Subject: Handling arm for our press lines and end-of-line stacking

We load blanks into presses, pass parts between machines and stack boxes at the end of the line. People do this today, and the pace is wearing them out. We want a floor-mounted four-axis palletizing robot arm, about 400 a year, for our own plants and for resale with our presses. It should be a middle-priced product.

It must carry 10 kg, gripper included, at a reach of 1510 mm. The tool has to stay level within 0.5° under full load. We need at least 300° of swing at 340°/s, and 300° of tool rotation either way at 500°/s. Repeatability should be ±0.1 mm. The tool face must bear 300 N downward and a static twist of 42 N·m.

The floor plates have four M16 anchors on a 320 mm square. Our grippers take six M6 on a 97 mm circle and a 6 mm pin on the same circle. They centre in a 63 mm H7 recess, with a spigot 5 mm long, inside an 84 mm boss 8 mm high. They need two 8 mm air lines and ten signals on the arm.

The supply is 220 V and 3 kW. The air carries oil mist and dust, so IP54. Arms are moved between presses, so please aim for 140 kg. Every axis must hold when power fails, and the arm will be assessed to ISO 10218-1.

The builder is a medium-sized machine maker with milling, turning, grinding, sheet metal, welding and painting. Foundries, forges, moulders, platers and catalogue suppliers are within reach.

---

**What the load asks of the arm**

The worst case is full stretch. A wrist that stays level moves without turning, so the payload loads the shoulder at its pivot, 1.2 m out, and not at the tool. I allow 5 kg for the wrist. Payload and wrist then ask 15 × 9.81 × 1.2 = 177 N·m. With the forearm, lower arm and linkage the shoulder needs about 330 N·m and the elbow about 120.

At 300 N on the tool these become about 575 and 240 N·m. Weight far out is expensive, while weight in the base costs the drives nothing.

**Keeping the tool level**

A driven levelling axis would need a fourth-axis-sized motor and gear at the wrist. Its 2.1 kg at 1.2 m asks 25 N·m of the shoulder. Two parallelograms weigh about 4 kg near the elbow, which asks much the same. But they need no fifth servo channel, and they stay level with the power off. I take the rods.

Links of 600 and 600, a shoulder 200 forward and a tool axis 110 ahead of the wrist add up to 1510 mm.

The elbow motor could stand at the shoulder and drive through a link. Motor and reducer weigh 8.2 kg, so at the elbow they cost 8.2 × 9.81 × 0.6 = 48 N·m, an eighth of the shoulder's rating. That is cheaper than another crank and rod.

**Four drives**

| Axis | Motor, ratio | Rated / peak, N·m | Needed at full stretch |
|---|---|---|---|
| J1 base | 1.3 kW, 57 | 400 / 1000 | acceleration only |
| J2 shoulder | 1.3 kW, 57 | 400 / 1000 | 330 |
| J3 elbow | 750 W, 81 | 160 / 410 | 120 |
| J4 tool | 200 W, 50 | 20 / 44 | 42 static |

The shoulder's rating is 8.3 × 57 × 0.85 = 402 N·m. The peaks of J3 and J4 are capped by what their reducers bear.

J1 to J3 have cycloidal reducers, whose own bearings carry the joints. A planetary gear with 3 arcminutes of play would let the tool wander 1.3 mm. At J4 a strain-wave unit of 0.7 kg does the work. J3's cycloidal one, at 4.8 kg, would ask 57 N·m of the shoulder there.

Stretched out, the arm has about 50 kg·m² about J1. The peak torque gives 20 rad/s², so 340°/s takes at least 0.3 s, and longer within the 3 kW supply, as 1000 N·m at that speed is 5.9 kW. Every motor has a brake.

**The linkage near its dead centre**

The upper rod's pins stand 124 forward and 112 up from their pivots, so that parallelogram folds flat at 42° of forearm rise. The controller keeps the forearm between 30° above level and 65° below. At 30° the rod's lever is 167 × sin 12.1° = 35 mm, and 300 N on the tool, with the wrist's own weight, puts 1.1 kN in the rod.

A runaway must not reach dead centre. At 31° a polyurethane bush on a 16 mm pin in the forearm meets a lug on the bell crank. The elbow's peak less the forearm's weight, 370 N·m, gives 370 / 0.0873 = 4.2 kN on the bush. Over J2's working range the rear rod's lever is never below 69 mm, so it takes at most 5.4 kN from a steady push. The blow of a runaway at speed adds to this and must be worked out for pin, rods and post before release. An even 18 mm rod of 600 mm buckles at about 29 kN; the M12 ends lower that somewhat.

This load sets the materials. The anchor post and the crank's stub shaft are 42CrMo4. The crank runs on two double-row roller bearings of 49 kN static rating, against an estimated 14 kN. Each rod has a right-hand and a left-hand thread, so turning it levels the tool.

**Castings, plates and turned pieces**

At 400 a year, sand casting pays for hollow shapes, and pressure dies do not. The base is grey iron, which is stiff and cheap where weight hardly loads the drives. The base's floor thickens from 14 to 22 mm toward the pedestal that carries J1.

Turret, lower arm, forearm, wrist and crank are A356. In iron the turret would weigh 33 kg instead of 12. Its leg, 62 by 58 mm at the narrowest, bears J2's peak of 1000 N·m at about 30 MPa before notches, so its fatigue life has to be worked out. At full stretch it leans 0.01° more than an iron one. The M8 screws of its two reducers are 40 long and hold 16 mm deep, twice their diameter; 35 would hold only 11. The lower arm's shank is about 115 by 66 with 8 mm walls, and 1 kN·m bends it at only 13 MPa, so stiffness rules. In the lower arm and the forearm both joint seats are cut in one holding, on lugs that are milled off later. Most upright cast walls lean by 1° or more, and the main seats carry 2 to 3 mm of stock. The wrist's wall is 8 mm, but 14 under the horn that the upper rod pulls.

Housings, caps, shafts and rods are turned. Lids and plates are laser cut, then tapped where needed. Small blocks are milled, and gaskets are die cut from foam. None of these needs dedicated moulds.

Motors, reducers, bearings, rod ends, seals, connectors and buffers are catalogue units.

**Leads and air**

Two 16 B connectors sit on the rear box. The harness makes a loop round the pedestal and rises through a grommet with a separate hole for each of eleven leads and tubes. Four go to J1 and J2. Seven enter a 34 mm conduit to the forearm, held by five rubber-lined clamps and a gland. Its three free spans, at the shoulder, at the elbow and from crank to forearm, each hold the slack for their own joint. A plate on the forearm has a 12-pole socket and two 8 mm air fittings. J4's leads run inside the forearm and cross the wrist in a free loop.

**Building and servicing it**

The J1 reducer is bolted to the upturned turret, the base is lowered on and bolted through the pedestal, and both are turned over. The J1 motor follows, then J2's reducer, the lower arm and J2's motor, then the forearm with J3. The wrist is built on the bench and hinged on. Rise stop, crank, post and rods come next, and the harness last.

All motors come off from outside. Grease plugs flank the three larger ones. The cell that keeps the encoders' turn counts sits behind the connector plate, and the leads make one turn in the box so that the plate can be drawn off.

**Check against the brief**

- Reach 1510 mm: met, 200 + 600 + 600 + 110.
- Payload 10 kg: the drives hold it within their ratings, 330 of 400 and 120 of 160 N·m. The whole arm at speed, and how far the load's centre may lie from the tool axis, are to be tested.
- 300 N on the tool: the drives hold it only briefly, within their peaks, 575 of 1000 and 240 of 410 N·m, but above their ratings of 400 and 160. For a longer push the brakes' torque has to be calculated. The whole arm is to be tested.
- 42 N·m twist: the reducer bears 44, a margin so thin that its maker must confirm the figure, and the flange screws hold 6 × 8000 × 0.12 × 0.017 = 98. The brake's hold is to be tested.
- Level within 0.5°: to be tested. I estimate 0.4° at 30° of rise, where the short lever is the weak spot.
- Swing and tool rotation: met, 340° in all and 360° either way.
- Speeds: the gearing allows them, with J1 at 3230 of 4500 rpm and J4 at 4170 of 6000. Under load, to be tested.
- Repeatability and IP54: to be tested, IP54 after a long run too, as the rim seal's lip wipes the turret's soft aluminium.
- Anchors, tool face, air and signals: met, with 12 signals and 6.5 mm of recess free for the spigot.
- Supply: 220 V met. The motors' ratings add up to 3.55 kW, so 3 kW holds only if they don't all work at full rating together. The control, which isn't in the model, must therefore cap the drives so that the whole cabinet, brakes included, draws no more than 3 kW, which lengthens the fastest cycles. To be tested.
- Mass 140 kg: narrowly missed by the sums. With an iron turret the pieces would come to 157 kg. A356 saves 4.57 dm³ × (7.2 − 2.7) = 20.6 kg, at a higher price, and leaves about 136. Leads, conduit and grease add an estimated 4 kg and use up the margin: 136.3 + 4 = 140.3 kg, so the iron base must get lighter before release, and the first arm has to be weighed.
- Holding without power: brakes on all four axes; their hold is to be tested.
- ISO 10218-1: to be tested together with the cabinet, which holds the stop circuit and is not part of this design. The end stops are the weak point. They are meant for jogging, not a crash at full speed, so I specify safety-rated axis limits for the control. These can't stop an arm whose brake is released: falling 10° onto J2's level stop, it brings 330 × 0.175 = 58 J to a buffer of 12 by 4 mm. J2's stops need larger buffers.
- Price: not costed.

One more weak spot is the conduit. Its bends come down to about 60 mm, less than two of its own diameters, and its last span flexes on about 73 at the highest tilt, so its life needs a test.

design.py (build123d, millimetres) builds the pieces and their assembly, and ends with product, the parts list, where each made piece names the folder of its shop programs. Its other words: bodies: what moves as one, the first standing still; joins: how the copies of a body hold; joints: a tree, each at 0 in the pose drawn; loops: pins that close a linkage; couples: gears, screws, belts and cables; cables: drawn only; order: each copy with the way it comes from, and how far; show: about six seconds of the product at work; stands: false if it is held, hung or bolted down; mounted: what a wall, door or bench holds; yearly: how many are made in a year; spec: the ratings, loads, sizes and flows of such a product; drives: what moves each axis; tools: tool points with their payload; unit: two parts of one bought reducer or screw. Part 1 of 4:

FILE: design.py
"""Four-axis palletizing arm, 10 kg at 1510 mm. The arm points to -x, the motors lie on the -y side, the linkage on +y."""
import math
from functools import cache
from typing import NamedTuple

from build123d import *


# ---- Axes
SHOULDER_OUT, SHOULDER_UP = 200, 426
ARM_LENGTH, FOREARM_LENGTH, WRIST_OUT = 600, 600, 110
ARM_ANGLE, FOREARM_DROOP = 40, 2
REAR_PIN = (-225, 69)  # crank arms, forward and up; post and horn repeat them
FRONT_PIN = (124, 112)
RISE_LIMIT, OVERRUN = 30, 1  # the forearm's highest working tilt; degrees from it, and from each limit of J2, to the buffer
NOSE_STOP = 38  # the nose meets the wrist well past the rise stop, so only while a rod is off
REAR_ROD_Y, UPPER_ROD_Y = 216, 123

# ---- Shop sizes
STOCK, DRAFT, LEAD_IN, FIT = 3, 1, 0.5, 0.04  # upright cast walls lean by the draft
GASKET, GASKET_SEAT, GASKET_PLAY = 2, 1.35, 0.2  # closed-cell foam, squeezed by a third when the cover lies on metal
PITCH = {3: 0.5, 4: 0.7, 5: 0.8, 6: 1, 8: 1.25, 10: 1.5, 12: 1.75, 14: 2}
CLEARANCE = {3: 3.4, 4: 4.5, 5: 5.5, 6: 6.6, 8: 9, 10: 11, 12: 13.5, 14: 15.5}
CAP_HEAD = {3: (5.5, 2.5), 4: (7, 3), 5: (8.5, 4), 6: (10, 5), 8: (13, 6), 10: (16, 8), 12: (18, 10), 14: (21, 12)}  # ISO 4762: head, key
SHOULDER_HEAD = {12: (18, 9), 16: (24, 11)}  # ISO 7379: across, high


class Motor(NamedTuple):
    """A flange servo motor with brake. Its seat is z = 0, the shaft points to +z and the sockets to -y."""
    frame: float
    length: float
    flange: float
    pilot: float
    pilot_high: float
    bolt_circle: float
    screw: int
    shaft: float
    shaft_long: float
    key: float
    end_screw: int
    cap: float
    cap_long: float
    bearing: tuple  # bore, outside, width
    socket: float  # from the back of the frame


class Reducer(NamedTuple):
    """A two-crank cycloidal reducer. Places along z count from the seat of its motor."""
    flange: float
    seat: float
    flange_thick: float
    spigot: float
    spigot_long: float
    output: float
    face: float
    length: float
    bolt_circle: float
    case_screw: int
    output_screw: int
    row: float
    step: float
    crank_out: float
    pinion: float
    sleeve: float
    seal: float
    plug_out: float
    ratio: int


# Standard servo flanges 130, 80 and 60
MOTOR_130 = Motor(130, 190, 13, 110, 6, 145, 8, 22, 55, 8, 6, 86, 44, (25, 52, 15), 46)
MOTOR_80 = Motor(80, 187, 9, 70, 3, 90, 5, 19, 35, 6, 5, 54, 26, (20, 42, 12), 37)
MOTOR_60 = Motor(60, 139, 7, 50, 3, 70, 4, 14, 30, 5, 4, 0, 0, (15, 32, 9), 53)
RV_40 = Reducer(190, 51, 24, 160, 16, 135, 95, 76, 175, 8, 14, 41, 28, 36, 30, 34, 50, 75, 57)  # size 40E
RV_20 = Reducer(145, 70, 20, 124, 14, 105, 107, 65, 135, 6, 10, 29, 20, 27, 18, 30, 42, 52, 81)  # size 20E
CASE_SCREWS, SEAL_WIDE, PLUG, PLUG_COLLAR = 16, 7, 8, 13  # DIN 908 M8x1 grease plugs

# ---- Base
FOOT, FOOT_CORNER, FOOT_TOP, FOOT_PAD, FOOT_PAD_TOP, SOLE, RELIEF = 380, 20, 20, 60, 23, 100, 2
ANCHOR, ANCHOR_HOLE, PIN_NEAR, PIN_FAR, DOWEL, JACK_SCREW = 320, 17.5, 280, 344, 10, 12
DRUM_R, DRUM_TOP_R, DRUM_TOP, DRUM_WALL = 186.5, 183, 226, 7
FLOOR_TOP, FLOOR_ROOT = 16, 24  # the floor thickens toward the pedestal, whose tilting moment it carries
RIB_WIDE, RIB_TOP = 32, 196
RIM_SEAL, RIM_SEAL_DEEP, RIM_SEAL_SQUEEZE = 355, 6, 1
PEDESTAL_R, PEDESTAL_TOP, PEDESTAL_CEILING, PEDESTAL_HOLLOW_R = 77, 204, 174, 65
DRAIN_Z, DRAIN_TILT = 179, 27  # J1's grease outlet, which looks at the rear opening
BOX_BACK, BOX_HALF, BOX_BOTTOM, BOX_TOP, BOX_WALL, BOX_RIM = 292, 90, 11, 198, 9, 16
LID_FRONT, SHEET = 204, 2
PLATE_CORNER_DROP, PLATE_INNER_DROP = 15, 9  # the plate's top screws below the box's top: the corner ones pass under the lid's screws, the inner ones over the gasket
LUG_OUT, LUG_HALF, LUG_TOP, LUG_FOOT = 208, 35, 222, 178
LID_OPENING, REAR_OPENING, REAR_OPENING_Z = (50, 132), (142, 140), 107
BOX_PAD_TOP, HARNESS_CLIP_AT, HARNESS_CLIP, EARTH_AT = 31, (227, 27), 40, (259, -24)  # on the floor of the box, under the lid
AIR_X, AIR_Z, AIR_THREAD, AIR_TUBE, AIR_APART = 260, 122, 25, 8, 10
RATING_AT, RATING_SIZE = (261, 129), (58, 106)
CONNECTOR_Y, CONNECTOR_Z, CONNECTOR_CUTOUT, CONNECTOR_SCREWS = 48, 79, (35, 82), (32, 103)  # size 16 B bulkhead housing
STOP_X, STOP_SIZE, BUFFER_D, BUFFER_HIGH = -206, (22, 24, 41), 12, 4
STOP_NOSE, STOP_SLOT = 4, 14  # the block hooks over the lug, and stands in a slot whose walls take the blow

# ---- Turret
DECK_R, DECK_UNDER, DECK_TOP, DECK_LUG_OUT, DECK_LUG_HALF = 191, 228, 244, 212, 14
WELL_R, WELL_WALL, WELL_FRONT, BOLT_RING_TOP = 107, 11, -83, 267
WELL_RIM = [(110, 248), (25, 293, 300), (WELL_FRONT + 1, 383)]
J1_SEAT_Z, J2_SEAT_Y, MOTOR_PAD = 293, -42, 138
RING_R, RING_NEAR, RING_FAR, RING_RECESS_R, RING_RECESS_Y = 114, -36, 39, 102, -22
STOP_RIB_R, STOP_RIB_Y, STOP_RIB_FROM, STOP_RIB_TO = 131, (22, 60), 206, 272
LEG_ROWS = [(-155, 0, DECK_TOP - 1, 50, 96, 16), (-172, 2, 285, 62, 58, 14), (-200, 3, 332, 104, 56, 12)]  # x, y, z, length, width, corner
GUSSET_ROWS = [(-142, DECK_TOP - 1, 18, 166), (-158, 302, 18, 50)]
CONDUIT, CONDUIT_X, DECK_CLAMP_Y, ARCH_Z = 34, -105, 103, 288
CLAMP, CLAMP_AXIS, CLAMP_MOUTH, CLAMP_SCREWS, CLAMP_SINK = (72, 30, 48), 24, 22, 54, 7
CLAMP_BORE, SQUEEZE = 38, 0.5  # a rubber sleeve in each clamp grips the conduit; rubber is so much larger than its seat
PORT_AT, PORT, PORT_RING, PORT_SCREWS, PAD_HIGH = (96, -108), 50, 72, 58, 2
PORT_WAY, PORT_DEEP = 44, 13  # the ring squeezes the grommet onto a shoulder
TIE_PADS, PAD_HOLES = [(-25, -140), (66, -152), (-35, 140)], 26
ZERO_LUG_OUT, J1_ZERO_Z = 209, 256

# ---- Lower arm: x along it, y to its rear, z across the robot
HUB_R, ELBOW_R, ARM_PARTING, ARM_INNER, ARM_WALL, ARM_EDGE = 109, 66, 90, 80, 8, 13
HUB_FACE, HUB_FLOOR, ELBOW_FACE = 42, 75, 70
ELBOW_FLOOR = 94  # it is thick enough for the stub shaft's blind threads
ARM_OUTLINE = [(0, 0, HUB_R), (222, -353, -300), (ARM_LENGTH, 0, ELBOW_R), (478, 252, -200)]
ARM_CROWN = [(-120, 120), (60, 138), (280, 147), (480, 142), (580, 126), (680, 104)]
ARM_PADS, ARM_PAD_TOP = [(155, 16), (453, -12)], 155
ARM_LUGS = [(200, 84.5, -8), (505, 53.5, 8), (200, -53.5, 184), (505, -62, 181)]  # clamping lugs: place and slope of the edge
HUB_LUG_R, HUB_LUG_WIDE, ELBOW_SECTOR = 130, 16, (77, 101, 28, 43)
ELBOW_DRAIN, ZERO_SLOT, J3_ZERO, J3_MARK = (-37, 0), (4, 3), 90, 20  # J3's grease outlet; its gauge slots, and their place on the forearm's lug

# ---- Forearm: x forward, y up, z across the robot. Rows: x, underside, back, half width, height of the flat flank
FOREARM_ROWS = [(5, -72, 73, 29, 112), (50, -57, 87, 31, 100), (100, -25, 102, 34, 82), (160, 6, 114, 35, 64), (230, 22, 120, 35, 50), (300, 25, 117, 34, 44),
                (370, 20, 107, 33, 40), (440, 9, 90, 31, 36), (510, -8, 64, 29, 34), (560, -23, 43, 27, 36), (598, -33, 33, 26, 40)]
FOREARM_WALL, KNUCKLE_R, KNUCKLE_NEAR, J3_SEAT_Y, KNUCKLE_RECESS_R, KNUCKLE_RECESS_Y, J3_PAD = 6, 75, -31, -32, 64, -21, 86
NOSE_R, NOSE_HALF, NOSE_GAP, NOSE_LUG_OUT, SHAFT_MIDDLE = 35, 28, 3, 42, 22
WINDOW = [(108, 73, 9), (117, 43, 8), (208, 73, 9), (165, 65, 20)]
WINDOW_TIP = (284, 70, 6)  # the window runs further on the linkage side
SERVICE_AT, SERVICE_TILT, SERVICE_SIZE, SERVICE_OPENING = (129, 113), 9, (160, 58), (130, 34)
SERVICE_OPENING_X = -6
GLAND_X, GLAND_THREAD, GLAND_BORE, SOCKET_X, AIR_OUTS, AIR_OUT_THREAD = -54, 32, 27, 0, [(34, 7.5), (48, -7.5)], 14
ELBOW_DROP, ELBOW_REACH = 14, 18  # the air fittings turn toward the gland under the plate
OUTLET_AT, OUTLET_TILT, OUTLET_SIZE, OUTLET_BORE = (565, 60), -23, (40, 32, 32), 22
OUTLET_SEAT = (561, 57)  # the bore stands upright in the block, so that the leads pass the J4 motor at the deepest dip
SIDE_PADS = [(246, 74, -38), (526, 13, -34)]
FOREARM_LUG = (77, 99, 9, 30, 58)
RISE_BOSS, RISE_PIN_R, RISE_PIN_ANGLE = (77, 104, 29, 55, 70), 90, 45  # the rise stop: a pin on the forearm, whose bush meets a lug on the crank
RISE_PIN, RISE_PIN_LONG, RISE_PIN_THREAD, RISE_PIN_TIP, RISE_PIN_PILOT, RISE_BUSH = 16, 80, 12, 18, 18, (32, 20)  # shoulder screw ISO 7379 and polyurethane bush
FOREARM_LUGS = [(500, 67.5, -23), (500, -4.5, 165)]  # clamping lugs: place and slope of the edge

# ---- Wrist: x forward, y up, z across the robot
CUP_R, CUP_FLARE, CUP_WALL, CUP_UNDER, CUP_TOP = 54, 11, 8, -17, 122
HORN_WALL = 14  # the cup's wall under the horn
EAR_R, EAR_IN, EAR_OUT, CAP_THICK, WRIST_CAP_SCREWS = 35, NOSE_HALF + NOSE_GAP, 50, 4, 52
HORN_R, HORN_IN, BALL_WIDE = 15, 61, 16
WRIST_BEARING = (20, 42, 12)  # 6004
CLIP_AT, CLIP_PAD_TOP, WRIST_CLIP = (57, -38), 23, 22
HOUSING, HOUSING_FLANGE, HOUSING_FLANGE_THICK, HOUSING_END, HOUSING_SCREWS, HOUSING_PILOT = 86, 108, 11, 59, 98, 80
PILOT_DEEP, J4_CORD, J4_CORD_SEAT = 5, 1.5, 1.2  # the O-rings that keep J4's grease in
WAVE_CASE, WAVE_FLANGE, WAVE_FLANGE_THICK, WAVE_SCREWS, WAVE_OUTPUT, WAVE_OUTPUT_SCREWS, WAVE_RATIO = 66, 80, 6, 73, 48, 34, 50  # a flanged unit of size 17, whose sizes differ from maker to maker
TOOL_SEAT, TOOL_DISC, TOOL_DISC_THICK, TOOL_BOSS, TOOL_FACE, TOOL_RECESS, TOOL_HOLES = 63, 110, 10, 84, 81, 63, 97
TOOL_PIN, OUTPUT_DOWEL, OUTPUT_DOWEL_LONG, TOOL_SINK = 6, 4, 12, 3.5  # the pins that clock tool and flange; the sinking of the flange's screws
ZERO_WIDE, ZERO_SCREWS, TICK, HOUSING_FLAT, TOOL_FLAT = 18, 9, 3, 42, 53  # J1 and J4 are at zero when a plate's notch lines up with a block's tick

# ---- Linkage
CRANK_IN, CRANK_OUT, CRANK_HUB_R, CRANK_HUB_IN, CRANK_HUB_OUT, CRANK_CAP_SCREWS = 174, 190, 30, 116, 194, 50
CRANK_BEARING, RING_SETBACK = (20, 42, 30), 0.5  # NNF 5004, whose outer ring is 29 wide; the pair bears the rise stop
CRANK_SPACER = 5  # it spreads the bearings, so that the inner one lies in the upper rod's plane
RISE_LUG_THICK, RISE_LUG_IN, RISE_WEB_IN = 18, 72, 130  # the crank's lug and its web pass the lower arm's elbow
CRANK_SEAT, PIN_BOSS_R, FRONT_BOSS_OUT = 95, 15, 195
STUB, STUB_FLANGE, STUB_FLANGE_THICK, STUB_SCREWS, STUB_SCREW_COUNT, STUB_PILOT = 25, 43, 9, 34, 8, 16
POST_IN, POST_OUT, POST_FOOT_WIDE, POST_SHOE, POST_SHOE_THICK = 158, 175, 57, (100, 42), 8
POST_SCREW, POST_DOWEL = 8, 6
ROD, ROD_THREAD, ROD_SHOULDER, ROD_TIP, ROD_FLATS = 18, 12, 75, 34, 16
EYE, EYE_WIDE, EYE_REACH, EYE_THREAD, BALL = 32, 12, 50, 22, 22.2  # rod end M12, ISO 12240-4 series K
PIN, PIN_LONG, PIN_THREAD, PIN_TIP, PIN_PILOT, PIN_WASHER = 12, 30, 10, 16, 10.5, (13, 24, 0, 2.5)  # shoulder screw ISO 7379 between two hard washers

# ---- Battery board
BOARD, BOARD_SCREWS, BOARD_AT, BOARD_SPACER, BOARD_THICK = (64, 34), (56, 26), (-35, 158), 10, 1.6
BOARD_INLET, BOARD_OUTLETS = (-25, -1), [(-15 + 10 * k, -10) for k in range(4)]
CELL_AT, CELL_HOLDER = (36, 165), (60, 18, 16)

# ---- Leads through the deck: diameter, and place in the grommet
POWER_LEAD, ARM_POWER_LEAD, ENCODER_LEAD, USER_LEAD, TRUNK_SLEEVE = 11, 8.5, 6.5, 7, 26  # screened flexing cables
PORT_CABLES = {"J1 power": (POWER_LEAD, (11, 11.5)), "J1 encoder": (ENCODER_LEAD, (0, 18)), "J2 power": (POWER_LEAD, (-11, 11.5)), "J2 encoder": (ENCODER_LEAD, (0, 10)),
               "J3 power": (ARM_POWER_LEAD, (7.5, -15)), "J3 encoder": (ENCODER_LEAD, (0, -8)), "J4 power": (ARM_POWER_LEAD, (6.5, 0)), "J4 encoder": (ENCODER_LEAD, (14, -7)),
               "user": (USER_LEAD, (-12, -6)), "air 1": (AIR_TUBE, (-4.5, 1)), "air 2": (AIR_TUBE, (-7, -15.5))}
TRUNK_AT = (0, -8.5)  # the middle of the arm's seven leads, whose sleeve ends on each side of the grommet
CLIPPED = {"trunk": (0, -6.5), "J1 power": (10, 9.5), "J1 encoder": (0, 16.5), "J2 power": (-10, 9.5), "J2 encoder": (0, 10)}  # their places in the harness clip
ARM_LEADS = [(ARM_POWER_LEAD, 4), (ENCODER_LEAD, -5)]  # power and encoder of J3 and J4, and their places in the forearm's grommets


def polar(radius, angle, about=(0, 0)):
    return about[0] + radius * math.cos(math.radians(angle)), about[1] + radius * math.sin(math.radians(angle))


def circle_of(diameter, count, first=0, about=(0, 0)):
    return [polar(diameter / 2, first + 360 * k / count, about) for k in range(count)]


def corners_of(wide, high, about=(0, 0)):
    return [(about[0] + i * wide / 2, about[1] + j * high / 2) for i in (-1, 1) for j in (-1, 1)]


def output_spots(reducer):
    return [(i * reducer.step, j * (reducer.row + (i == 0) * 2)) for j in (-1, 1) for i in (-1, 0, 1)]


def face(origin, normal, x=(1, 0, 0)):
    return Plane(origin, x_dir=x, z_dir=normal)


def level(z, x=0, y=0):
    """A face that looks along +z."""
    return face((x, y, z), (0, 0, 1))


def under(z, x=0, y=0):
    """A face that looks along -z."""
    return face((x, y, z), (0, 0, -1))


def mirrored(spots):
    """The same spots as a face that looks along -z sees them."""
    return [(x, -y) for x, y in spots]


# ---- Machined features. Each stands on a face whose normal points out of the metal.
class Hole(NamedTuple):
    """Drilled to depth; tapped to the depth "tap" if that is given, when d is the thread."""
    on: Plane
    spots: list
    d: float
    depth: float
    tap: float = 0
    pitch: float = 0
    ream: bool = False
    through: bool = False

    def seats(self, grip=0):
        return [self.on.location * Pos(x, y, grip) for x, y in self.spots]

    def threads(self):
        return [{"male": False, "d": self.d, "pitch": self.pitch or PITCH[self.d], "from": tuple(self.on.from_local_coords((x, y, 0))),
                 "to": tuple(self.on.from_local_coords((x, y, -self.tap)))} for x, y in self.spots if self.tap]


class Bore(NamedTuple):
    """A flat-bottomed round cut, or a round face if its depth is 0. "above": metal over the face; "cored": the hole that is there before."""
    on: Plane
    d: float
    depth: float = 0
    above: float = 0
    cored: float = 0
    fit: bool = False
    spots: list = [(0, 0)]


class Flat(NamedTuple):
    """A milled rectangle about the face's origin."""
    on: Plane
    wide: float
    high: float
    above: float = STOCK + 1
    corner: float = 10


class Slot(NamedTuple):
    """One pass of an end mill along the face's x, between the centres of its ends."""
    on: Plane
    long: float
    width: float
    above: float


class Groove(NamedTuple):
    """The seat of a gasket: a rounded rectangle about the face's origin, by its middle line."""
    on: Plane
    wide: float
    high: float
    corner: float = 8
    width: float = 4

    def rim(self, out):
        return self.wide + 2 * out, self.high + 2 * out, self.corner + out

    def ring(self, width):
        return Face(rounded(*self.rim(width / 2)).outer_wire(), [rounded(*self.rim(-width / 2)).outer_wire()])


def tapped(on, spots, size, deep, pitch=0):
    return Hole(on, spots, size, deep + 3 * (pitch or PITCH[size]), deep, pitch)


def tapped_through(on, spots, size, thick, pitch=0):
    return Hole(on, spots, size, thick, thick, pitch, through=True)


def drilled(on, spots, d, thick, ream=False):
    return Hole(on, spots, d, thick, ream=ream, through=True)


def turned(profile, on=Plane.XY):
    """A solid of revolution about the face's normal, from corners (radius, z) or (radius, z, fillet)."""
    with BuildPart() as part:
        with BuildSketch(Plane.XZ):
            add(outline(profile))
        revolve(axis=Axis.Z)
    return part.part.moved(on.location)


def outline(corners):
    """A face from corners (x, y) or (x, y, fillet)."""
    with BuildSketch() as sketch:
        with BuildLine():
            Polyline([c[:2] for c in corners], close=True)
        make_face()
        for c in corners:
            if len(c) > 2:
                fillet(sketch.vertices().sort_by_distance((*c[:2], 0))[0], c[2])
    return sketch.face()


def belt(wheels, inset=0):
    """The face inside a belt that runs anticlockwise round wheels (x, y, radius); a negative radius presses it in."""
    wheels, runs, edges = [(x, y, r - inset) for x, y, r in wheels], [], []
    for a, b in zip(wheels, wheels[1:] + wheels[:1]):
        side = math.degrees(math.atan2(b[1] - a[1], b[0] - a[0]) - math.acos((a[2] - b[2]) / math.dist(a[:2], b[:2])))
        runs.append((Vector(polar(a[2], side, a)), Vector(polar(b[2], side, b))))
    for (start, end), (after, _) in zip(runs, runs[1:] + runs[:1]):
        edges += [Edge.make_line(start, end), Edge.make_tangent_arc(end, end - start, after)]
    return Face(Wire(edges))


def waist(a, b, radius):
    """The wheel that presses a belt in between the wheels a and b."""
    apart, to_a, to_b = math.dist(a[:2], b[:2]), radius + a[2] + 1, radius + b[2] + 1
    turn = math.atan2(b[1] - a[1], b[0] - a[0]) - math.acos((apart ** 2 + to_a ** 2 - to_b ** 2) / (2 * apart * to_a))
    return *polar(to_a, math.degrees(turn), a), -radius


def sector(inner, outer, first, last, about=(0, 0)):
    a, b = ([Vector(polar(r, t, about)) for t in (first, (first + last) / 2, last)] for r in (inner, outer))
    return Face(Wire([Edge.make_line(a[0], b[0]), Edge.make_three_point_arc(*b), Edge.make_line(b[2], a[2]), Edge.make_three_point_arc(*a[::-1])]))


def lug(inner, outer, first, last, start, end, about=(0, 0)):
    """A drafted sector, with its sizes at its free end."""
    more = abs(end - start) * math.tan(math.radians(DRAFT))
    turn = math.degrees(more / inner)
    root, tip = sector(inner - more, outer + more, first - turn, last + turn, about), sector(inner, outer, first, last, about)
    return Solid.make_loft([root.outer_wire().moved(Pos(0, 0, start)), tip.outer_wire().moved(Pos(0, 0, end))], ruled=True)


def prism(shape, start, end, taper=0, on=Plane.XY):
    """The face drawn from start to end along a plane's normal, narrowing by taper."""
    if not taper:
        return Solid.extrude(shape, (0, 0, end - start)).moved(on.location * Pos(0, 0, start))
    rim = shape.outer_wire()
    drawn = rim.offset_2d(-abs(end - start) * math.tan(math.radians(taper)), kind=Kind.INTERSECTION)
    return Solid.make_loft([rim.moved(Pos(0, 0, start)), drawn.moved(Pos(0, 0, end))], ruled=True).moved(on.location)


def rounded(wide, high, corner, at=(0, 0)):
    return belt([(at[0] + i * (wide / 2 - corner), at[1] + j * (high / 2 - corner), corner) for i, j in ((1, 1), (-1, 1), (-1, -1), (1, -1))])


def disc(radius, at=(0, 0)):
    return Face(Wire.make_circle(radius)).moved(Pos(*at))


def cutter(feature):
    """The room that one machined feature takes, on its face's origin."""
    if isinstance(feature, Flat):
        return prism(rounded(feature.wide, feature.high, feature.corner), 0, feature.above)
    if isinstance(feature, Slot):
        return prism(belt([(way * feature.long / 2, 0, feature.width / 2) for way in (1, -1)]), 0, feature.above + 1)
    if isinstance(feature, Groove):
        return prism(feature.ring(feature.width), -GASKET_SEAT, 0)
    r, depth = feature.d / 2, feature.depth
    if isinstance(feature, Bore):
        mouth = [(r, -LEAD_IN), (r + LEAD_IN, 0)] if feature.fit else [(r, feature.above)]
        return turned([(0, -depth), (r, -depth), *mouth, (0, mouth[-1][1])])
    core = r - (feature.pitch or PITCH[feature.d]) / 2 if feature.tap else r
    if feature.through and feature.tap in (0, depth):
        return turned([(0, -depth), (r, -depth), (r, 0), (0, 0)])
    thread = [(core, -feature.tap), (r, -feature.tap)] if feature.tap else []
    return turned([(0, -depth - (not feature.through) * core * math.tan(math.radians(20))), (core, -depth), *thread, (r, 0), (0, 0)])


def machine(*features):
    """Cuts the features from the part that is being built."""
    for feature in features:
        tool = cutter(feature)
        add([tool.moved(feature.on.location * Pos(*spot)) for spot in getattr(feature, "spots", [(0, 0)])], mode=Mode.SUBTRACT)


def motor_seat(on, motor, reducer, wall):
    """The motor's side of a joint: pad, pilot, the seat of the input seal, screws and two grease ports."""
    step = motor.pilot_high + 1
    return {"motor pad": Flat(on, motor.frame + 10, 2 * reducer.plug_out + 24, corner=40) if reducer is RV_40 else Flat(on, J3_PAD + 4, J3_PAD + 4),
            "motor pilot": Bore(on, motor.pilot, step, fit=True),
            "seal seat": Bore(on.offset(-step), reducer.seal, SEAL_WIDE, fit=True),
            "shaft way": Bore(on.offset(-step - SEAL_WIDE), reducer.sleeve + 6, wall - step - SEAL_WIDE + 1),
            "motor screws": tapped(on, circle_of(motor.bolt_circle, 4, 45), motor.screw, 2 * motor.screw - 2),
            "grease ports": Hole(on, [(0, -reducer.plug_out), (0, reducer.plug_out)], PLUG, max(wall, (reducer.seat - reducer.spigot_long - 2) * (reducer is RV_40)), 10, 1)}


def case_seat(on, reducer, cored):
    """The reducer's side: the bore for its spigot, and the ring of screws."""
    return {"case bore": Bore(on, reducer.spigot, reducer.spigot_long + 2, cored=cored, fit=True),
            "case screws": tapped(on, circle_of(reducer.bolt_circle, CASE_SCREWS, 180 / CASE_SCREWS), reducer.case_screw, 17)}


def pin_seat(on):
    """A boss for a rod's pin: the washer's face, a pilot for the pin's shoulder, and the thread behind it."""
    return {"face": Bore(on, 2 * PIN_BOSS_R + 6, above=STOCK), "pilot": Bore(on, PIN, PIN_PILOT, fit=True), "thread": tapped(on.offset(-PIN_PILOT), [(0, 0)], PIN_THREAD, PIN_TIP + 1)}


def zero_slot(on, angle, inner, outer):
    """A radial slot for the mastering gauge."""
    along = on.location * Rot(0, 0, angle) * Pos((inner + outer) / 2, 0, -ZERO_SLOT[1])
    return Slot(Plane(along), outer - inner, *ZERO_SLOT)


def lug_marks(floor, high, edges):
    """The small flats that are left where a link's clamping lugs were milled off; each y points away from the link."""
    return {f"lug mark {k}": Slot(Plane(Pos(x, y, floor) * Rot(0, 0, turn) * Pos(0, 6, 0)), 20, 12, high) for k, (x, y, turn) in enumerate(edges, 1)}


def named(prefix, features):
    return {f"{prefix} {name}": feature for name, feature in features.items()}


# ================================================================ Base
def box_side(z):
    """Half the width of the rear box, whose sides are drafted."""
    return BOX_HALF + 2 - (z - FOOT_TOP) * math.tan(math.radians(DRAFT))


J1_FACE_Z = J1_SEAT_Z - RV_40.face
BOX_REAR = face((BOX_BACK, 0, 0), (1, 0, 0), (0, 1, 0))
BOX_NEAR = face((0, -box_side(0), 0), (0, *polar(1, 180 - DRAFT)))
BOX_FAR = face((AIR_X, box_side(AIR_Z), AIR_Z), (0, *polar(1, DRAFT)))
LID_MIDDLE, PLATE_MIDDLE = (LID_FRONT + BOX_BACK) / 2, (BOX_BOTTOM + BOX_TOP) / 2
LID_SCREWS = [(x, y) for x, inner in ((LID_FRONT + 8, (-28, 28)), (BOX_BACK - 8, (0,))) for y in (-BOX_HALF + 11, *inner, BOX_HALF - 11)]  # none under the turret's lug
PLATE_SCREWS = sorted((way * y, z) for way in (-1, 1) for y, drop in ((BOX_HALF - 10, PLATE_CORNER_DROP), (20, PLATE_INNER_DROP)) for z in (BOX_BOTTOM + 8, BOX_TOP - drop))
RATING_SCREWS = corners_of(RATING_SIZE[0] - 9, RATING_SIZE[1] - 9, RATING_AT)
STOP_SCREWS = [(STOP_X + 5, way * 6) for way in (1, -1)]
DRAIN = face((PEDESTAL_R + 9, 0, DRAIN_Z), (polar(1, -DRAIN_TILT)[0], 0, polar(1, -DRAIN_TILT)[1]), (0, 1, 0))
LID_GROOVE = Groove(level(BOX_TOP, LID_MIDDLE), LID_OPENING[0] + 8, LID_OPENING[1] + 8)
STOP_SEAT = LUG_TOP - STOP_SLOT
BASE_CUTS = {
    "soles": Flat(under(0), FOOT + 20, FOOT + 20),
    "anchor holes": drilled(under(0), corners_of(ANCHOR, ANCHOR), ANCHOR_HOLE, FOOT_PAD_TOP),
    "dowel holes": drilled(under(0), [(PIN_NEAR / 2, PIN_FAR / 2), (-PIN_NEAR / 2, -PIN_FAR / 2)], DOWEL, FOOT_PAD_TOP, ream=True),
    "jacking holes": tapped_through(under(0), corners_of(PIN_FAR, PIN_NEAR), JACK_SCREW, FOOT_PAD_TOP),
    "bolt seats": Bore(under(PEDESTAL_CEILING), 24, above=STOCK, spots=output_spots(RV_40)),
    "rim": Bore(level(DRUM_TOP), 2 * DRUM_R + 4, above=STOCK + 1, cored=2 * (DRUM_TOP_R - DRUM_WALL) - 8),
    "rim seal seat": Bore(level(DRUM_TOP), RIM_SEAL, RIM_SEAL_DEEP, cored=RIM_SEAL - 10, fit=True),
    "pedestal": Bore(level(PEDESTAL_TOP), 2 * PEDESTAL_R + 8, above=STOCK + 1),
    "carrier pilot": Bore(level(PEDESTAL_TOP), RV_40.output, PEDESTAL_TOP - J1_FACE_Z, fit=True),
    "carrier bolts": drilled(level(J1_FACE_Z), output_spots(RV_40), CLEARANCE[RV_40.output_screw], J1_FACE_Z - PEDESTAL_CEILING),
    "lid face": Flat(level(BOX_TOP, LID_MIDDLE + 5), BOX_BACK - LID_FRONT + 22, 2 * BOX_HALF + 20),
    "lid rebate": Flat(LID_GROOVE.on.offset(-GASKET_SEAT), *LID_GROOVE.rim(LID_GROOVE.width / 2)[:2], GASKET_SEAT),
    "lid screws": tapped(level(BOX_TOP), LID_SCREWS, 4, 8),
    "stop seat": Flat(level(LUG_TOP, STOP_X), 40, 2 * LUG_HALF + 22),
    "stop slot": Flat(level(STOP_SEAT, STOP_X - 2), 38, STOP_SIZE[1] + 0.1, STOP_SLOT, 5),
    "stop screws": tapped(level(STOP_SEAT), STOP_SCREWS, 5, 10),
    "drain": Hole(DRAIN, [(0, 0)], PLUG, 50, 10, 1, through=True),
    "clip screw": tapped(level(BOX_PAD_TOP), [HARNESS_CLIP_AT], 4, 8),
    "earth screw": tapped(level(BOX_PAD_TOP), [EARTH_AT], 5, 9),
    "plate face": Flat(BOX_REAR.shift_origin((BOX_BACK, 0, PLATE_MIDDLE)), 2 * BOX_HALF + 20, BOX_TOP - BOX_BOTTOM + 22),
    "plate screws": tapped(BOX_REAR, PLATE_SCREWS, 4, 9),
    "rating screws": tapped(BOX_NEAR, RATING_SCREWS, 3, 6),
    "air port": tapped_through(BOX_FAR, [(0, 0)], AIR_THREAD, BOX_WALL + 2, 1.5),
}


@cache
def base_body():
    """Foot, drum, rear box and stop lug as cast; the mould parts at the top of the foot."""
    foot, pad = rounded(FOOT, FOOT, FOOT_CORNER), FOOT / 2 - FOOT_PAD / 2 + 10
    top = DRUM_TOP + STOCK
    with BuildPart() as body:
        # Drum, its two ribs and the anchor pads
        add(turned([(0, FOOT_TOP), (DRUM_R + 9, FOOT_TOP), (DRUM_R + 2.5, FOOT_TOP + 3), (DRUM_R, FOOT_TOP + 10), (DRUM_TOP_R, top), (0, top)]))
        rib = outline([(-RIB_WIDE / 2 - 2, FOOT_TOP), (RIB_WIDE / 2 + 2, FOOT_TOP), (RIB_WIDE / 2 - 1, RIB_TOP, 14), (1 - RIB_WIDE / 2, RIB_TOP, 14)])
        add(prism(rib, -FOOT / 2 - 2, FOOT / 2 + 2, on=Plane.XZ))
        add([prism(rounded(FOOT_PAD + 20, FOOT_PAD + 20, 4, at), FOOT_TOP, FOOT_PAD_TOP, 10) for at in corners_of(2 * pad, 2 * pad)])
        add(prism(foot, FOOT_TOP, top + 1, DRAFT), mode=Mode.INTERSECT)
        # Foot, relieved between its four soles
        add(prism(foot, FOOT_TOP, -STOCK, DRAFT))
        relief = outline([(SOLE - FOOT / 2 - 1, -STOCK - 1), (FOOT / 2 - SOLE + 1, -STOCK - 1), (FOOT / 2 - SOLE, RELIEF), (SOLE - FOOT / 2, RELIEF)])
        add([prism(relief, -FOOT, FOOT, on=plane) for plane in (Plane.XZ, Plane.YZ)], mode=Mode.SUBTRACT)
        # Rear box, stop lug, and the hollow under the pedestal
        box = [(BOX_HALF + 1, BOX_BOTTOM, 4), (box_side(FOOT_TOP), FOOT_TOP), (box_side(BOX_TOP + STOCK), BOX_TOP + STOCK, 6)]
        add(prism(outline(box + [(-c[0], *c[1:]) for c in box[::-1]]), 150, BOX_BACK + STOCK, on=Plane.YZ))
        ledge = [(-DRUM_R + 10, LUG_FOOT - 8), (-DRUM_R + 10, LUG_TOP + STOCK), (-LUG_OUT, LUG_TOP + STOCK), (-LUG_OUT, LUG_TOP - 24)]
        add(prism(outline(ledge), -LUG_HALF, LUG_HALF, on=Plane.XZ))
        hollow = PEDESTAL_HOLLOW_R
        add(turned([(0, -5), (hollow + 6, -5), (hollow, PEDESTAL_CEILING - 2, 3), (0, PEDESTAL_CEILING - 2)]), mode=Mode.SUBTRACT)
    return body.part


@cache
def base_room():
    """The ring-shaped room for the harness loop, and the inside of the box."""
    inner, top, wide = DRUM_TOP_R - DRUM_WALL, DRUM_TOP + STOCK + 1, 2 * (BOX_HALF - BOX_WALL - 1)
    with BuildPart() as room:
        add(turned([(PEDESTAL_R + 5, FLOOR_ROOT, 16), (DRUM_R - DRUM_WALL, FLOOR_TOP, 10), (inner, top - 24), (inner - 2, top - 16), (inner - 2, top), (0, top), (0, PEDESTAL_TOP + STOCK), (PEDESTAL_R, PEDESTAL_TOP + STOCK)]))
        add(prism(rounded(wide, BOX_TOP - BOX_BOTTOM - 2 * BOX_RIM + 6, 8, (0, PLATE_MIDDLE - 3)), 140, BOX_BACK - 14, on=Plane.YZ))
        add(prism(rounded(*REAR_OPENING, 8, (0, REAR_OPENING_Z)), BOX_BACK - 20, BOX_BACK + STOCK + 1, on=Plane.YZ))
        add(prism(rounded(*LID_OPENING, 8, (LID_MIDDLE, 0)), BOX_TOP - 30, BOX_TOP + STOCK + 1))
        add(prism(rounded(54, 80, 8, (LID_MIDDLE - 3, 0)), BOX_BOTTOM + 5, BOX_PAD_TOP, 3), mode=Mode.SUBTRACT)  # pad for harness clip and earth
        add(prism(disc(10), 0, -24, -5, DRAIN), mode=Mode.SUBTRACT)  # boss for the drain plug
    return room.part


def make_base():
    with BuildPart() as base:
        add(base_body())
        add(base_room(), mode=Mode.SUBTRACT)
        machine(*BASE_CUTS.values())
    return base.part


# ================================================================ Turret
J2_AXIS = face((-SHOULDER_OUT, 0, SHOULDER_UP), (0, 1, 0))  # its z is the robot's y, its y points down
J1_MOTOR_FACE = level(J1_SEAT_Z)
J2_MOTOR_FACE = face((-SHOULDER_OUT, J2_SEAT_Y, SHOULDER_UP), (0, -1, 0))
POST_X, POST_TOP = -SHOULDER_OUT - REAR_PIN[0], SHOULDER_UP + REAR_PIN[1]
SHOE_AT, PAD_TOP = (POST_X, POST_OUT - 6 - POST_SHOE[1] / 2), DECK_TOP + PAD_HIGH
SHOE_SCREWS = [(POST_X + x, SHOE_AT[1] + y) for x, y in ((-40, -1), (-16, -12), (16, -12), (40, -1))]
DECK_CLAMPS = [(CONDUIT_X, -DECK_CLAMP_Y), (CONDUIT_X, DECK_CLAMP_Y)]
SEAL_WALL = 17
ZERO_SPOTS = [(-ZERO_SCREWS / 2, 0), (ZERO_SCREWS / 2, 0)]
J1_ZERO_FACE = face((-ZERO_LUG_OUT, 0, J1_ZERO_Z), (-1, 0, 0), (0, 1, 0))
SHOE_DOWELS = [(POST_X + way * 32, SHOE_AT[1] - 14) for way in (1, -1)]
J2_BUFFER_R = (RING_R + STOP_RIB_R) / 2


def j2_buffer_face(angle, way):
    """The end of a stop on the shoulder ring, at that angle above +x."""
    (x, z), (across, up) = polar(J2_BUFFER_R, angle, (-SHOULDER_OUT, SHOULDER_UP)), polar(1, angle + 90 * way)
    return face((x, STOP_RIB_Y[1] - 8, z), (across, 0, up), (0, 1, 0))


J2_BUFFER_FACES = [j2_buffer_face(STOP_RIB_FROM, -1), j2_buffer_face(STOP_RIB_TO, 1)]
TURRET_CUTS = {
    "underside": Bore(under(DECK_UNDER), 2 * DECK_LUG_OUT + 6, above=STOCK + 1, cored=RV_40.spigot - 12),
    "J1 flange room": Bore(under(DECK_UNDER), RV_40.flange + 2, J1_SEAT_Z - RV_40.seat - DECK_UNDER, cored=RV_40.spigot - 12),
    **named("J1", case_seat(under(J1_SEAT_Z - RV_40.seat), RV_40, 100)),
    **named("J1", motor_seat(J1_MOTOR_FACE, MOTOR_130, RV_40, SEAL_WALL)),
    "shoe seat": Flat(level(PAD_TOP, *SHOE_AT), POST_SHOE[0] + 16, POST_SHOE[1] + 16, corner=8),
    "shoe screws": tapped_through(level(PAD_TOP), SHOE_SCREWS, POST_SCREW, PAD_TOP - DECK_UNDER),
    "shoe dowels": drilled(level(PAD_TOP), SHOE_DOWELS, POST_DOWEL, PAD_TOP - DECK_UNDER, ream=True),
    "port seat": Bore(level(PAD_TOP, *PORT_AT), PORT_RING + 2, above=STOCK),
    "port": Bore(level(PAD_TOP, *PORT_AT), PORT, PORT_DEEP, fit=True),
    "port way": Bore(level(PAD_TOP - PORT_DEEP, *PORT_AT), PORT_WAY, PAD_TOP - PORT_DEEP - DECK_UNDER + 1),
    "port screws": tapped(level(PAD_TOP), circle_of(PORT_SCREWS, 4, 0, PORT_AT), 4, 9),
    "clamp screws": tapped_through(level(DECK_TOP), [(x + i * CLAMP_SCREWS / 2, y) for x, y in DECK_CLAMPS for i in (-1, 1)], 6, DECK_TOP - DECK_UNDER),
    "tie holes": tapped(level(PAD_TOP), [(x, y + i * PAD_HOLES / 2) for x, y in TIE_PADS for i in (-1, 1)], 5, 8),
    **named("J2", motor_seat(J2_MOTOR_FACE, MOTOR_130, RV_40, SEAL_WALL)),
    "ring face": Bore(J2_AXIS.offset(RING_FAR), 2 * RING_R - 1, above=STOCK, cored=RV_40.flange - 10),
    "J2 flange room": Bore(J2_AXIS.offset(RING_FAR), RV_40.flange + 2, RING_FAR - J2_SEAT_Y - RV_40.seat, cored=RV_40.spigot - 12),
    **named("J2", case_seat(J2_AXIS.offset(J2_SEAT_Y + RV_40.seat), RV_40, 100)),
    "zero screws": tapped(J1_ZERO_FACE, ZERO_SPOTS, 3, 5),
    **{f"J2 buffer {k}": tapped(on, [(0, 0)], 4, 8) for k, on in enumerate(J2_BUFFER_FACES, 1)},
}


def motor_pad(motor, reducer, wide):
    """The square pad under a motor, with a lobe for each grease plug."""
    with BuildSketch() as pad:
        RectangleRounded(wide, wide, motor.frame / 11)
        SlotOverall(2 * reducer.plug_out + 20 + 8 * (reducer is RV_20), 20, rotation=90)
        fillet([v for v in pad.vertices() if abs(abs(v.Y) - wide / 2) < 0.01 and abs(v.X) < 12], 4)
    return pad.face()

@cache
def turret_body():
    """Deck, motor well, leg and shoulder ring as cast; the mould parts at the top of the deck."""
    with BuildPart() as body:
        # Motor well, cut down toward the rear, with the J1 motor's pad in it
        add(turned([(0, DECK_TOP), (WELL_R + 5, DECK_TOP), (WELL_R, DECK_TOP + 5), (WELL_R - 2.5, 400), (0, 400)]))
        side = [(WELL_FRONT - 1, DECK_TOP), (WELL_R + 8, DECK_TOP), *WELL_RIM]
        add(prism(outline(side), -130, 130, on=Plane.XZ), mode=Mode.INTERSECT)
        well = prism(disc(WELL_R - WELL_WALL), J1_SEAT_Z - 4, 410, -DRAFT) & prism(rounded(220, 220, 5, (WELL_FRONT + 12 + 110, 0)), J1_SEAT_Z - 4, 410, -DRAFT)
        add(well, mode=Mode.SUBTRACT)
        add(prism(rounded(60, 60, 8, (WELL_FRONT, 352 + 30)), -HUB_FACE + 3, -130, on=Plane.XZ), mode=Mode.SUBTRACT)  # room for the hub's second lug
        add(prism(motor_pad(MOTOR_130, RV_40, MOTOR_PAD - 2), DECK_TOP + 6, J1_SEAT_Z + STOCK, DRAFT))
        # The ring over the reducer's flange runs on under the arch, and a sill ties it to the leg
        add(turned([(0, DECK_TOP), (WELL_R + 4.5, DECK_TOP), (WELL_R - 0.5, DECK_TOP + 5), (WELL_R - 1, BOLT_RING_TOP, 8), (0, BOLT_RING_TOP)]))
        add(prism(rounded(44, 64, 8, (-WELL_R - 12, 0)), DECK_TOP - 1, BOLT_RING_TOP - 5, 10))
        # Deck with its stop lug, and pads for post, cable port and ties
        with BuildSketch(Plane.XY.offset(DECK_TOP)) as deck:
            Circle(DECK_R)
            with Locations((DECK_R, 0)):
                RectangleRounded(2 * (DECK_LUG_OUT - DECK_R), 2 * DECK_LUG_HALF, 3)
        extrude(deck.sketch, amount=DECK_UNDER - STOCK - DECK_TOP, taper=DRAFT)
        add(prism(rounded(POST_SHOE[0] + 2, POST_SHOE[1] + 2, 8, SHOE_AT), DECK_TOP, PAD_TOP + 2, 5))
        add(prism(disc(PORT_RING / 2, PORT_AT), DECK_TOP, PAD_TOP + 2, 5))
        add([prism(rounded(14, PAD_HOLES + 14, 4, at), DECK_TOP, PAD_TOP, 10) for at in TIE_PADS])
        # Leg and web, with the arch for the conduit; their blends into the deck are chamfers
        (x, y, z, long, wide, corner), (rib_x, _, rib_long, rib_wide) = LEG_ROWS[0], GUSSET_ROWS[0]
        add([prism(foot, z, z + 7, 45) for foot in (rounded(long + 10, wide + 8, corner + 4, (x, y)), rounded(rib_long + 10, rib_wide + 2, 10, (rib_x, 0)))])
        add(Solid.make_loft([rounded(long, wide, corner, (x, y)).outer_wire().moved(Pos(0, 0, z)) for x, y, z, long, wide, corner in LEG_ROWS]))
        add(prism(outline([(-190, 300), (-190, 400), (WELL_FRONT + 6, 400), (WELL_FRONT + 6, 300)]), -27, 27, on=Plane.XZ))
        add(Solid.make_loft([rounded(long, wide, 5, (x, 0)).outer_wire().moved(Pos(0, 0, z)) for x, z, long, wide in GUSSET_ROWS], ruled=True))
        add(prism(outline([(-178, DECK_TOP), (-188, DECK_TOP), (-192, 248), (-ZERO_LUG_OUT, 248), (-ZERO_LUG_OUT, 263), (-203, 274), (-203, 292), (-178, 292)]), -ZERO_WIDE / 2, ZERO_WIDE / 2, on=Plane.XZ))  # zero lug
        add(prism(rounded(52, 44, 14, (-111, ARCH_Z + 4)), -28, 28, on=Plane.XZ), mode=Mode.SUBTRACT)
        # Shoulder ring, with the J2 motor's pad and the stop rib
        add(turned([(0, RING_NEAR), (RING_R - 2, RING_NEAR, 4), (RING_R, RING_FAR), (RING_R - 3, RING_FAR + 2), (0, RING_FAR + 2)], J2_AXIS))
        add(turned([(0, RING_NEAR - 5), (RING_RECESS_R + 1, RING_NEAR - 5), (RING_RECESS_R - 2, RING_RECESS_Y, 3), (0, RING_RECESS_Y)], J2_AXIS), mode=Mode.SUBTRACT)
        add(prism(motor_pad(MOTOR_130, RV_40, MOTOR_PAD), RING_RECESS_Y + 1, J2_SEAT_Y - STOCK, 2, J2_AXIS))
        add(prism(sector(RING_R - 6, STOP_RIB_R, -STOP_RIB_TO, -STOP_RIB_FROM), STOP_RIB_Y[0], RING_FAR - 1, on=J2_AXIS))
        add(prism(sector(RING_R + 0.5, STOP_RIB_R, -STOP_RIB_TO, -STOP_RIB_FROM), RING_FAR - 1, STOP_RIB_Y[1], on=J2_AXIS))
        add(prism(rounded(8, 4, 1, (-RING_R, 0)), RING_FAR - 9, RING_FAR + 3, on=J2_AXIS), mode=Mode.SUBTRACT)  # zero notch
    return body.part


def grease_room(on, mouth):
    """The cored room behind a 40E reducer, open toward it."""
    step = RV_40.seat - RV_40.spigot_long - 2 - STOCK + 1
    return turned([(0, SEAL_WALL), (59, SEAL_WALL, 3), (60, step + 4), (RV_40.spigot / 2 - STOCK, step + 4), (RV_40.spigot / 2 - STOCK, mouth), (0, mouth)], on)


def turret_rooms():
    return [grease_room(under(J1_SEAT_Z), J1_SEAT_Z - DECK_UNDER + STOCK + 1), grease_room(J2_AXIS.offset(J2_SEAT_Y), RING_FAR + STOCK - J2_SEAT_Y)]


def make_turret():
    with BuildPart() as turret:
        add(turret_body())
        add(turret_rooms(), mode=Mode.SUBTRACT)
        machine(*TURRET_CUTS.values())
    return turret.part


# ================================================================ Lower arm
J2_FACE_Y, J3_FACE_Y = J2_SEAT_Y + RV_40.face, J3_SEAT_Y + RV_20.face
ELBOW_AT = (ARM_LENGTH, 0)
TO_BUFFER = OVERRUN + round(math.degrees(BUFFER_HIGH / J2_BUFFER_R))
HUB_LUGS = [STOP_RIB_FROM - 180 - TO_BUFFER - HUB_LUG_WIDE, STOP_RIB_TO - ARM_ANGLE + TO_BUFFER]  # they meet the rib's ends with the arm level and leaning back
ARM_CUTS = {
    "hub face": Bore(under(HUB_FACE), 2 * HUB_R + 2, above=STOCK + 1),
    "case room": Bore(under(HUB_FACE), RV_40.spigot + 4, J2_FACE_Y - 6 - HUB_FACE),
    "J2 pilot": Bore(under(J2_FACE_Y - 6), RV_40.output, 6, fit=True),
    "elbow face": Bore(under(ELBOW_FACE, *ELBOW_AT), 2 * ELBOW_R + 6, above=STOCK + 1),
    "J3 pilot": Bore(under(ELBOW_FACE, *ELBOW_AT), RV_20.output, J3_FACE_Y - ELBOW_FACE, fit=True),
    "zero slot": zero_slot(under(ELBOW_FACE, *ELBOW_AT), J3_ZERO - J3_MARK, ELBOW_R - 8, ELBOW_R + 2),
    "hub floor": Bore(level(HUB_FLOOR), 130, above=STOCK + 2),
    "J2 bolts": drilled(level(HUB_FLOOR), output_spots(RV_40), CLEARANCE[RV_40.output_screw], HUB_FLOOR - J2_FACE_Y),
    "plug seat": Bore(level(HUB_FLOOR), 22, 2),
    "grease port": tapped_through(level(HUB_FLOOR - 2), [(0, 0)], PLUG, HUB_FLOOR - 2 - J2_FACE_Y, 1),
    "elbow floor": Bore(level(ELBOW_FLOOR, *ELBOW_AT), 92, above=STOCK + 2),
    "J3 bolts": drilled(level(ELBOW_FLOOR, *ELBOW_AT), output_spots(RV_20), CLEARANCE[RV_20.output_screw], ELBOW_FLOOR - J3_FACE_Y),
    "drain": tapped_through(level(ELBOW_FLOOR, *ELBOW_AT), [ELBOW_DRAIN], PLUG, ELBOW_FLOOR - J3_FACE_Y, 1),
    "stub pilot": Bore(level(ELBOW_FLOOR, *ELBOW_AT), STUB_PILOT, 5, fit=True),
    "stub screws": tapped(level(ELBOW_FLOOR, *ELBOW_AT), circle_of(STUB_SCREWS, STUB_SCREW_COUNT), 5, 12.5),  # blind, as the reducer's grease lies behind
    **{f"clamp seat {k}": Flat(level(ARM_PAD_TOP, *at), CLAMP[1] + 14, CLAMP[0] + 18) for k, at in enumerate(ARM_PADS, 1)},
    "clamp screws": tapped(level(ARM_PAD_TOP), [(x, y + i * CLAMP_SCREWS / 2) for x, y in ARM_PADS for i in (-1, 1)], 6, 12),
}
ARM_MARKS = lug_marks(ARM_PARTING - 4, 60, ARM_LUGS)


def arm_shank(inset, outer_edge, inner_edge):
    """The arm between its flat inner face and its crowned outer face, with rounded edges."""
    with BuildPart() as shank:
        plan = belt(ARM_OUTLINE, inset)
        add(prism(plan, ARM_PARTING + inset, 160, DRAFT))
        with BuildSketch(Plane.XZ.offset(-200)):
            with BuildLine():
                crown = Spline([(x, z - inset) for x, z in ARM_CROWN])
                Polyline(crown @ 1, (ARM_CROWN[-1][0], 0), (ARM_CROWN[0][0], 0), crown @ 0)
            make_face()
        extrude(amount=400, mode=Mode.INTERSECT)
        fillet(shank.faces().filter_by(GeomType.EXTRUSION).edges(), outer_edge)
        add(prism(plan, ARM_PARTING + inset, ARM_INNER + inset, DRAFT))
        fillet(shank.faces().sort_by(Axis.Z)[0].edges(), inner_edge)
    return shank.part


def arm_pockets():
    """The dished hubs, each drawn out toward the shank."""
    return [prism(belt([(0, 0, 70), (76, 20, 28)]), HUB_FLOOR + STOCK, 165, -12), prism(belt([(ARM_LENGTH, 0, 49), (ARM_LENGTH - 50, 0, 20)]), ELBOW_FLOOR + STOCK, 165, -9)]


@cache
def arm_body():
    with BuildPart() as body:
        add(arm_shank(0, ARM_EDGE, 7))
        add(prism(belt([(150, 18, 34), (321, -697, -700), (492, -4, 12.5), (514, 1509, -1500)]), ARM_INNER - 1, ARM_INNER + 2.5, 20), mode=Mode.SUBTRACT)  # recessed flank
        # Shoulder hub, its blend into the shank and its two stop lugs
        add(prism(disc(HUB_R), ARM_PARTING, HUB_FACE - STOCK, DRAFT))
        add(turned([(0, 60), (HUB_R - 2, 60), (HUB_R + 10, 72, 30), (HUB_R + 44, ARM_INNER + 3), (0, ARM_INNER + 3)]) & prism(belt(ARM_OUTLINE, 8), ARM_INNER + 4, 55, 3))
        add([lug(HUB_R - 8, HUB_LUG_R, -first - HUB_LUG_WIDE, -first, top, HUB_FACE + 2) for first, top in zip(HUB_LUGS, (ARM_INNER + 2, ARM_PARTING))])
        # Elbow hub with its stop sector, and the pads for the conduit clamps
        add(prism(disc(ELBOW_R - 3, ELBOW_AT), ARM_INNER + 3, ELBOW_FACE - STOCK, DRAFT))
        inner, outer, half, low = ELBOW_SECTOR
        add(lug(inner, outer, 180 - half, 180 + half, ARM_INNER + 8, low, ELBOW_AT))
        add([prism(rounded(CLAMP[1] - 2, CLAMP[0] + 4, 12, at), 126, ARM_PAD_TOP + 2, 3) for at in ARM_PADS])
        add(prism(rounded(4, 10, 1, (0, -HUB_R)), HUB_FACE - STOCK - 1, HUB_FACE + 12, 2), mode=Mode.SUBTRACT)  # zero notch
    return body.part


@cache
def arm_room():
    """The hollow of the shank, open into both hubs; it leaves metal under the clamp pads."""
    with BuildPart() as room:
        add(arm_shank(ARM_WALL, 8, 5))
        add(prism(rounded(460, 300, 5, (318, 0)), 60, 170), mode=Mode.INTERSECT)
        add([prism(rounded(22, 200, 5, at), 126, 170) for at in ARM_PADS], mode=Mode.SUBTRACT)
        add(arm_pockets())
    return room.part


def make_lower_arm():
    with BuildPart() as arm:
        add(arm_body())
        add(arm_room(), mode=Mode.SUBTRACT)
        machine(*ARM_CUTS.values(), *ARM_MARKS.values())
    return arm.part


# ================================================================ Forearm
KNUCKLE_FAR, KNUCKLE_FLOOR = J3_SEAT_Y + RV_20.seat, 20
NOSE_AT = (FOREARM_LENGTH, 0)
SERVICE = face((*SERVICE_AT, 0), (*polar(1, 90 + SERVICE_TILT), 0), (*polar(1, SERVICE_TILT), 0))
SERVICE_SCREWS = [(x, way * (SERVICE_SIZE[1] / 2 - 4.5)) for x in (5 - SERVICE_SIZE[0] / 2, -25, 25, SERVICE_SIZE[0] / 2 - 5) for way in (-1, 1)]
OUTLET = face((*OUTLET_SEAT, 0), (0, 1, 0))
J3_LEAD_WAY = face((104, 57, 0), (*polar(1, 18), 0), (0, 0, 1))  # into the window
J3_BUFFER_FACE = face((*polar((FOREARM_LUG[0] + FOREARM_LUG[1]) / 2, FOREARM_LUG[2]), FOREARM_LUG[4] - 8), (*polar(1, FOREARM_LUG[2] - 90), 0), (0, 0, 1))
RISE_PIN_AT, RISE_PIN_SEAT = polar(RISE_PIN_R, RISE_PIN_ANGLE), RISE_BOSS[4] - RISE_PIN_PILOT
RISE_PIN_HEAD = RISE_PIN_SEAT + RISE_PIN_LONG
FOREARM_CUTS = {
    **motor_seat(under(J3_SEAT_Y), MOTOR_80, RV_20, KNUCKLE_FLOOR),
    **{f"side holes {k}": tapped(under(z, x, y), [(0, -PAD_HOLES / 2), (0, PAD_HOLES / 2)], 6, 5) for k, (x, y, z) in enumerate(SIDE_PADS, 1)},
    "near nose face": Bore(under(-NOSE_HALF, *NOSE_AT), 2 * EAR_R + 4, above=STOCK + 1),
    "knuckle face": Bore(level(KNUCKLE_FAR), 2 * KNUCKLE_R + 1, above=STOCK + 1, cored=100),
    **case_seat(level(KNUCKLE_FAR), RV_20, 100),
    "far nose face": Bore(level(NOSE_HALF, *NOSE_AT), 2 * EAR_R + 4, above=STOCK + 1),
    "wrist bore": Bore(level(NOSE_HALF, *NOSE_AT), SHAFT_MIDDLE, 2 * NOSE_HALF + 1, fit=True),
    "zero slot": zero_slot(level(FOREARM_LUG[4]), J3_MARK, FOREARM_LUG[0] - 1, FOREARM_LUG[1] + 1),
    "service face": Flat(SERVICE, SERVICE_SIZE[0] + 20, SERVICE_SIZE[1] + 20),
    "service screws": tapped(SERVICE, SERVICE_SCREWS, 4, 8),
    "shaft screw": tapped_through(face((FOREARM_LENGTH, -NOSE_R, 0), (0, -1, 0)), [(0, 0)], 8, NOSE_R - SHAFT_MIDDLE / 2 + 2),
    "buffer seat": Flat(J3_BUFFER_FACE.shift_origin(J3_BUFFER_FACE.from_local_coords((10, 0, 0))), 40, 60, corner=5),
    "buffer": tapped(J3_BUFFER_FACE, [(0, 0)], 4, 8),
    "rise pin pilot": Bore(level(RISE_BOSS[4], *RISE_PIN_AT), RISE_PIN, RISE_PIN_PILOT, fit=True),
    "rise pin thread": tapped(level(RISE_PIN_SEAT), [RISE_PIN_AT], RISE_PIN_THREAD, RISE_PIN_TIP + 3),
}
FOREARM_MARKS = lug_marks(-5, 20, FOREARM_LUGS)


def forearm_section(x, low, high, half, flank):
    """Flat flanks that lean over to a rounded back and belly."""
    middle, edges = (low + high) / 2, []
    for way, crown in ((1, high), (-1, low)):
        edge = middle + way * flank / 2
        rise = crown - edge
        side = [(edge, half), (edge + 0.45 * rise, 0.84 * half), (edge + 0.88 * rise, 0.5 * half)]
        edges.append(Edge.make_spline([Vector(x, y, way * z) for y, z in (*side, (crown, 0), *((y, -z) for y, z in side[::-1]))], parameters=list(range(7))))
        edges.append(Edge.make_line((x, edge, -way * half), (x, middle - way * flank / 2, -way * half)))
    return Face(Wire(edges))


def forearm_beam(wall, rows):
    with BuildPart() as beam:
        loft([forearm_section(x, low + 1.1 * wall, high - 1.1 * wall, half - wall, flank - wall) for x, low, high, half, flank in rows])
    return beam.part


def forearm_window(grow):
    """Narrowest at the parting, and longer on the linkage side."""
    tip = [*WINDOW[:2], WINDOW_TIP, (190, 60, 24)]
    sections = [belt(wheels, -grow - more).moved(Pos(0, 0, z)) for wheels, more, z in ((WINDOW, 1, -40), (WINDOW, -1, 0), (tip, 1, 40))]
    with BuildPart() as window:
        loft(sections, ruled=True)
    return window.part


@cache
def forearm_body():
    with BuildPart() as body:
        # Arched beam and knuckle
        add(forearm_beam(0, FOREARM_ROWS))
        add(turned([(0, KNUCKLE_NEAR), (KNUCKLE_R - 3, KNUCKLE_NEAR, 4), (KNUCKLE_R, 0), (KNUCKLE_R - 0.7, KNUCKLE_FAR + STOCK), (0, KNUCKLE_FAR + STOCK)]))
        # Pad for the service plate
        pad, half = outline([(-SERVICE_SIZE[0] / 2 - 1, 2), (-SERVICE_SIZE[0] / 2 - 8, -40), (SERVICE_SIZE[0] / 2 + 50, -40), (SERVICE_SIZE[0] / 2 + 1, 2)][::-1]), SERVICE_SIZE[1] / 2
        flanks = prism(outline([(-half, 2), (-half - 3.5, -41), (half + 3.5, -41), (half, 2)]), -150, 150, on=Plane.YZ).moved(SERVICE.location)
        add([prism(pad.moved(Pos(*SERVICE_AT) * Rot(0, 0, SERVICE_TILT)), 0, way * 34, DRAFT) & flanks for way in (1, -1)])
        # Recess and pad for the J3 motor, and the stop lug
        add(turned([(0, -45), (KNUCKLE_RECESS_R + 2, -45), (KNUCKLE_RECESS_R - 1, KNUCKLE_RECESS_Y, 2), (0, KNUCKLE_RECESS_Y)]), mode=Mode.SUBTRACT)
        add(prism(motor_pad(MOTOR_80, RV_20, J3_PAD), KNUCKLE_RECESS_Y + 1, J3_SEAT_Y, 2))
        add(prism(rounded(J3_PAD - 2, J3_PAD - 2, 7), J3_SEAT_Y, J3_SEAT_Y - 2, 2))
        inner, outer, first, last, top = FOREARM_LUG
        add(lug(inner - 4, outer, first - 1.3, last, 20, KNUCKLE_FAR))
        add(lug(inner, outer - 0.5, first - 1, last - 0.3, KNUCKLE_FAR, top))
        # Boss for the rise stop's pin
        inner, outer, first, last, top = RISE_BOSS
        add([lug(inner - 4, outer + 1, first - 1, last + 1, 20, KNUCKLE_FAR), lug(inner, outer, first, last, KNUCKLE_FAR, top)])
        # Nose with the lug that catches the loose wrist, lead outlet, accessory pads and window
        toe = outline([(20, CUP_UNDER), (NOSE_LUG_OUT, CUP_UNDER, 1), (NOSE_LUG_OUT - 5, CUP_UNDER - 10, 3), (24, CUP_UNDER - 7)][::-1]).moved(Pos(*NOSE_AT) * Rot(0, 0, -NOSE_STOP))
        block = rounded(*OUTLET_SIZE[:2], 2, (0, -OUTLET_SIZE[1] / 2)).moved(Pos(*OUTLET_AT) * Rot(0, 0, OUTLET_TILT))
        for way in (1, -1):
            add(prism(disc(NOSE_R, NOSE_AT), 0, way * (NOSE_HALF + 2), DRAFT))
            add(prism(block, 0, way * OUTLET_SIZE[2] / 2, DRAFT))
            add(prism(toe, 0, way * (NOSE_HALF - 3), DRAFT / 2))
        add([prism(rounded(26, PAD_HOLES + 17, 5, (x, y)), z + 17, z, 4) for x, y, z in SIDE_PADS])
        add(forearm_window(0), mode=Mode.SUBTRACT)
    return body.part
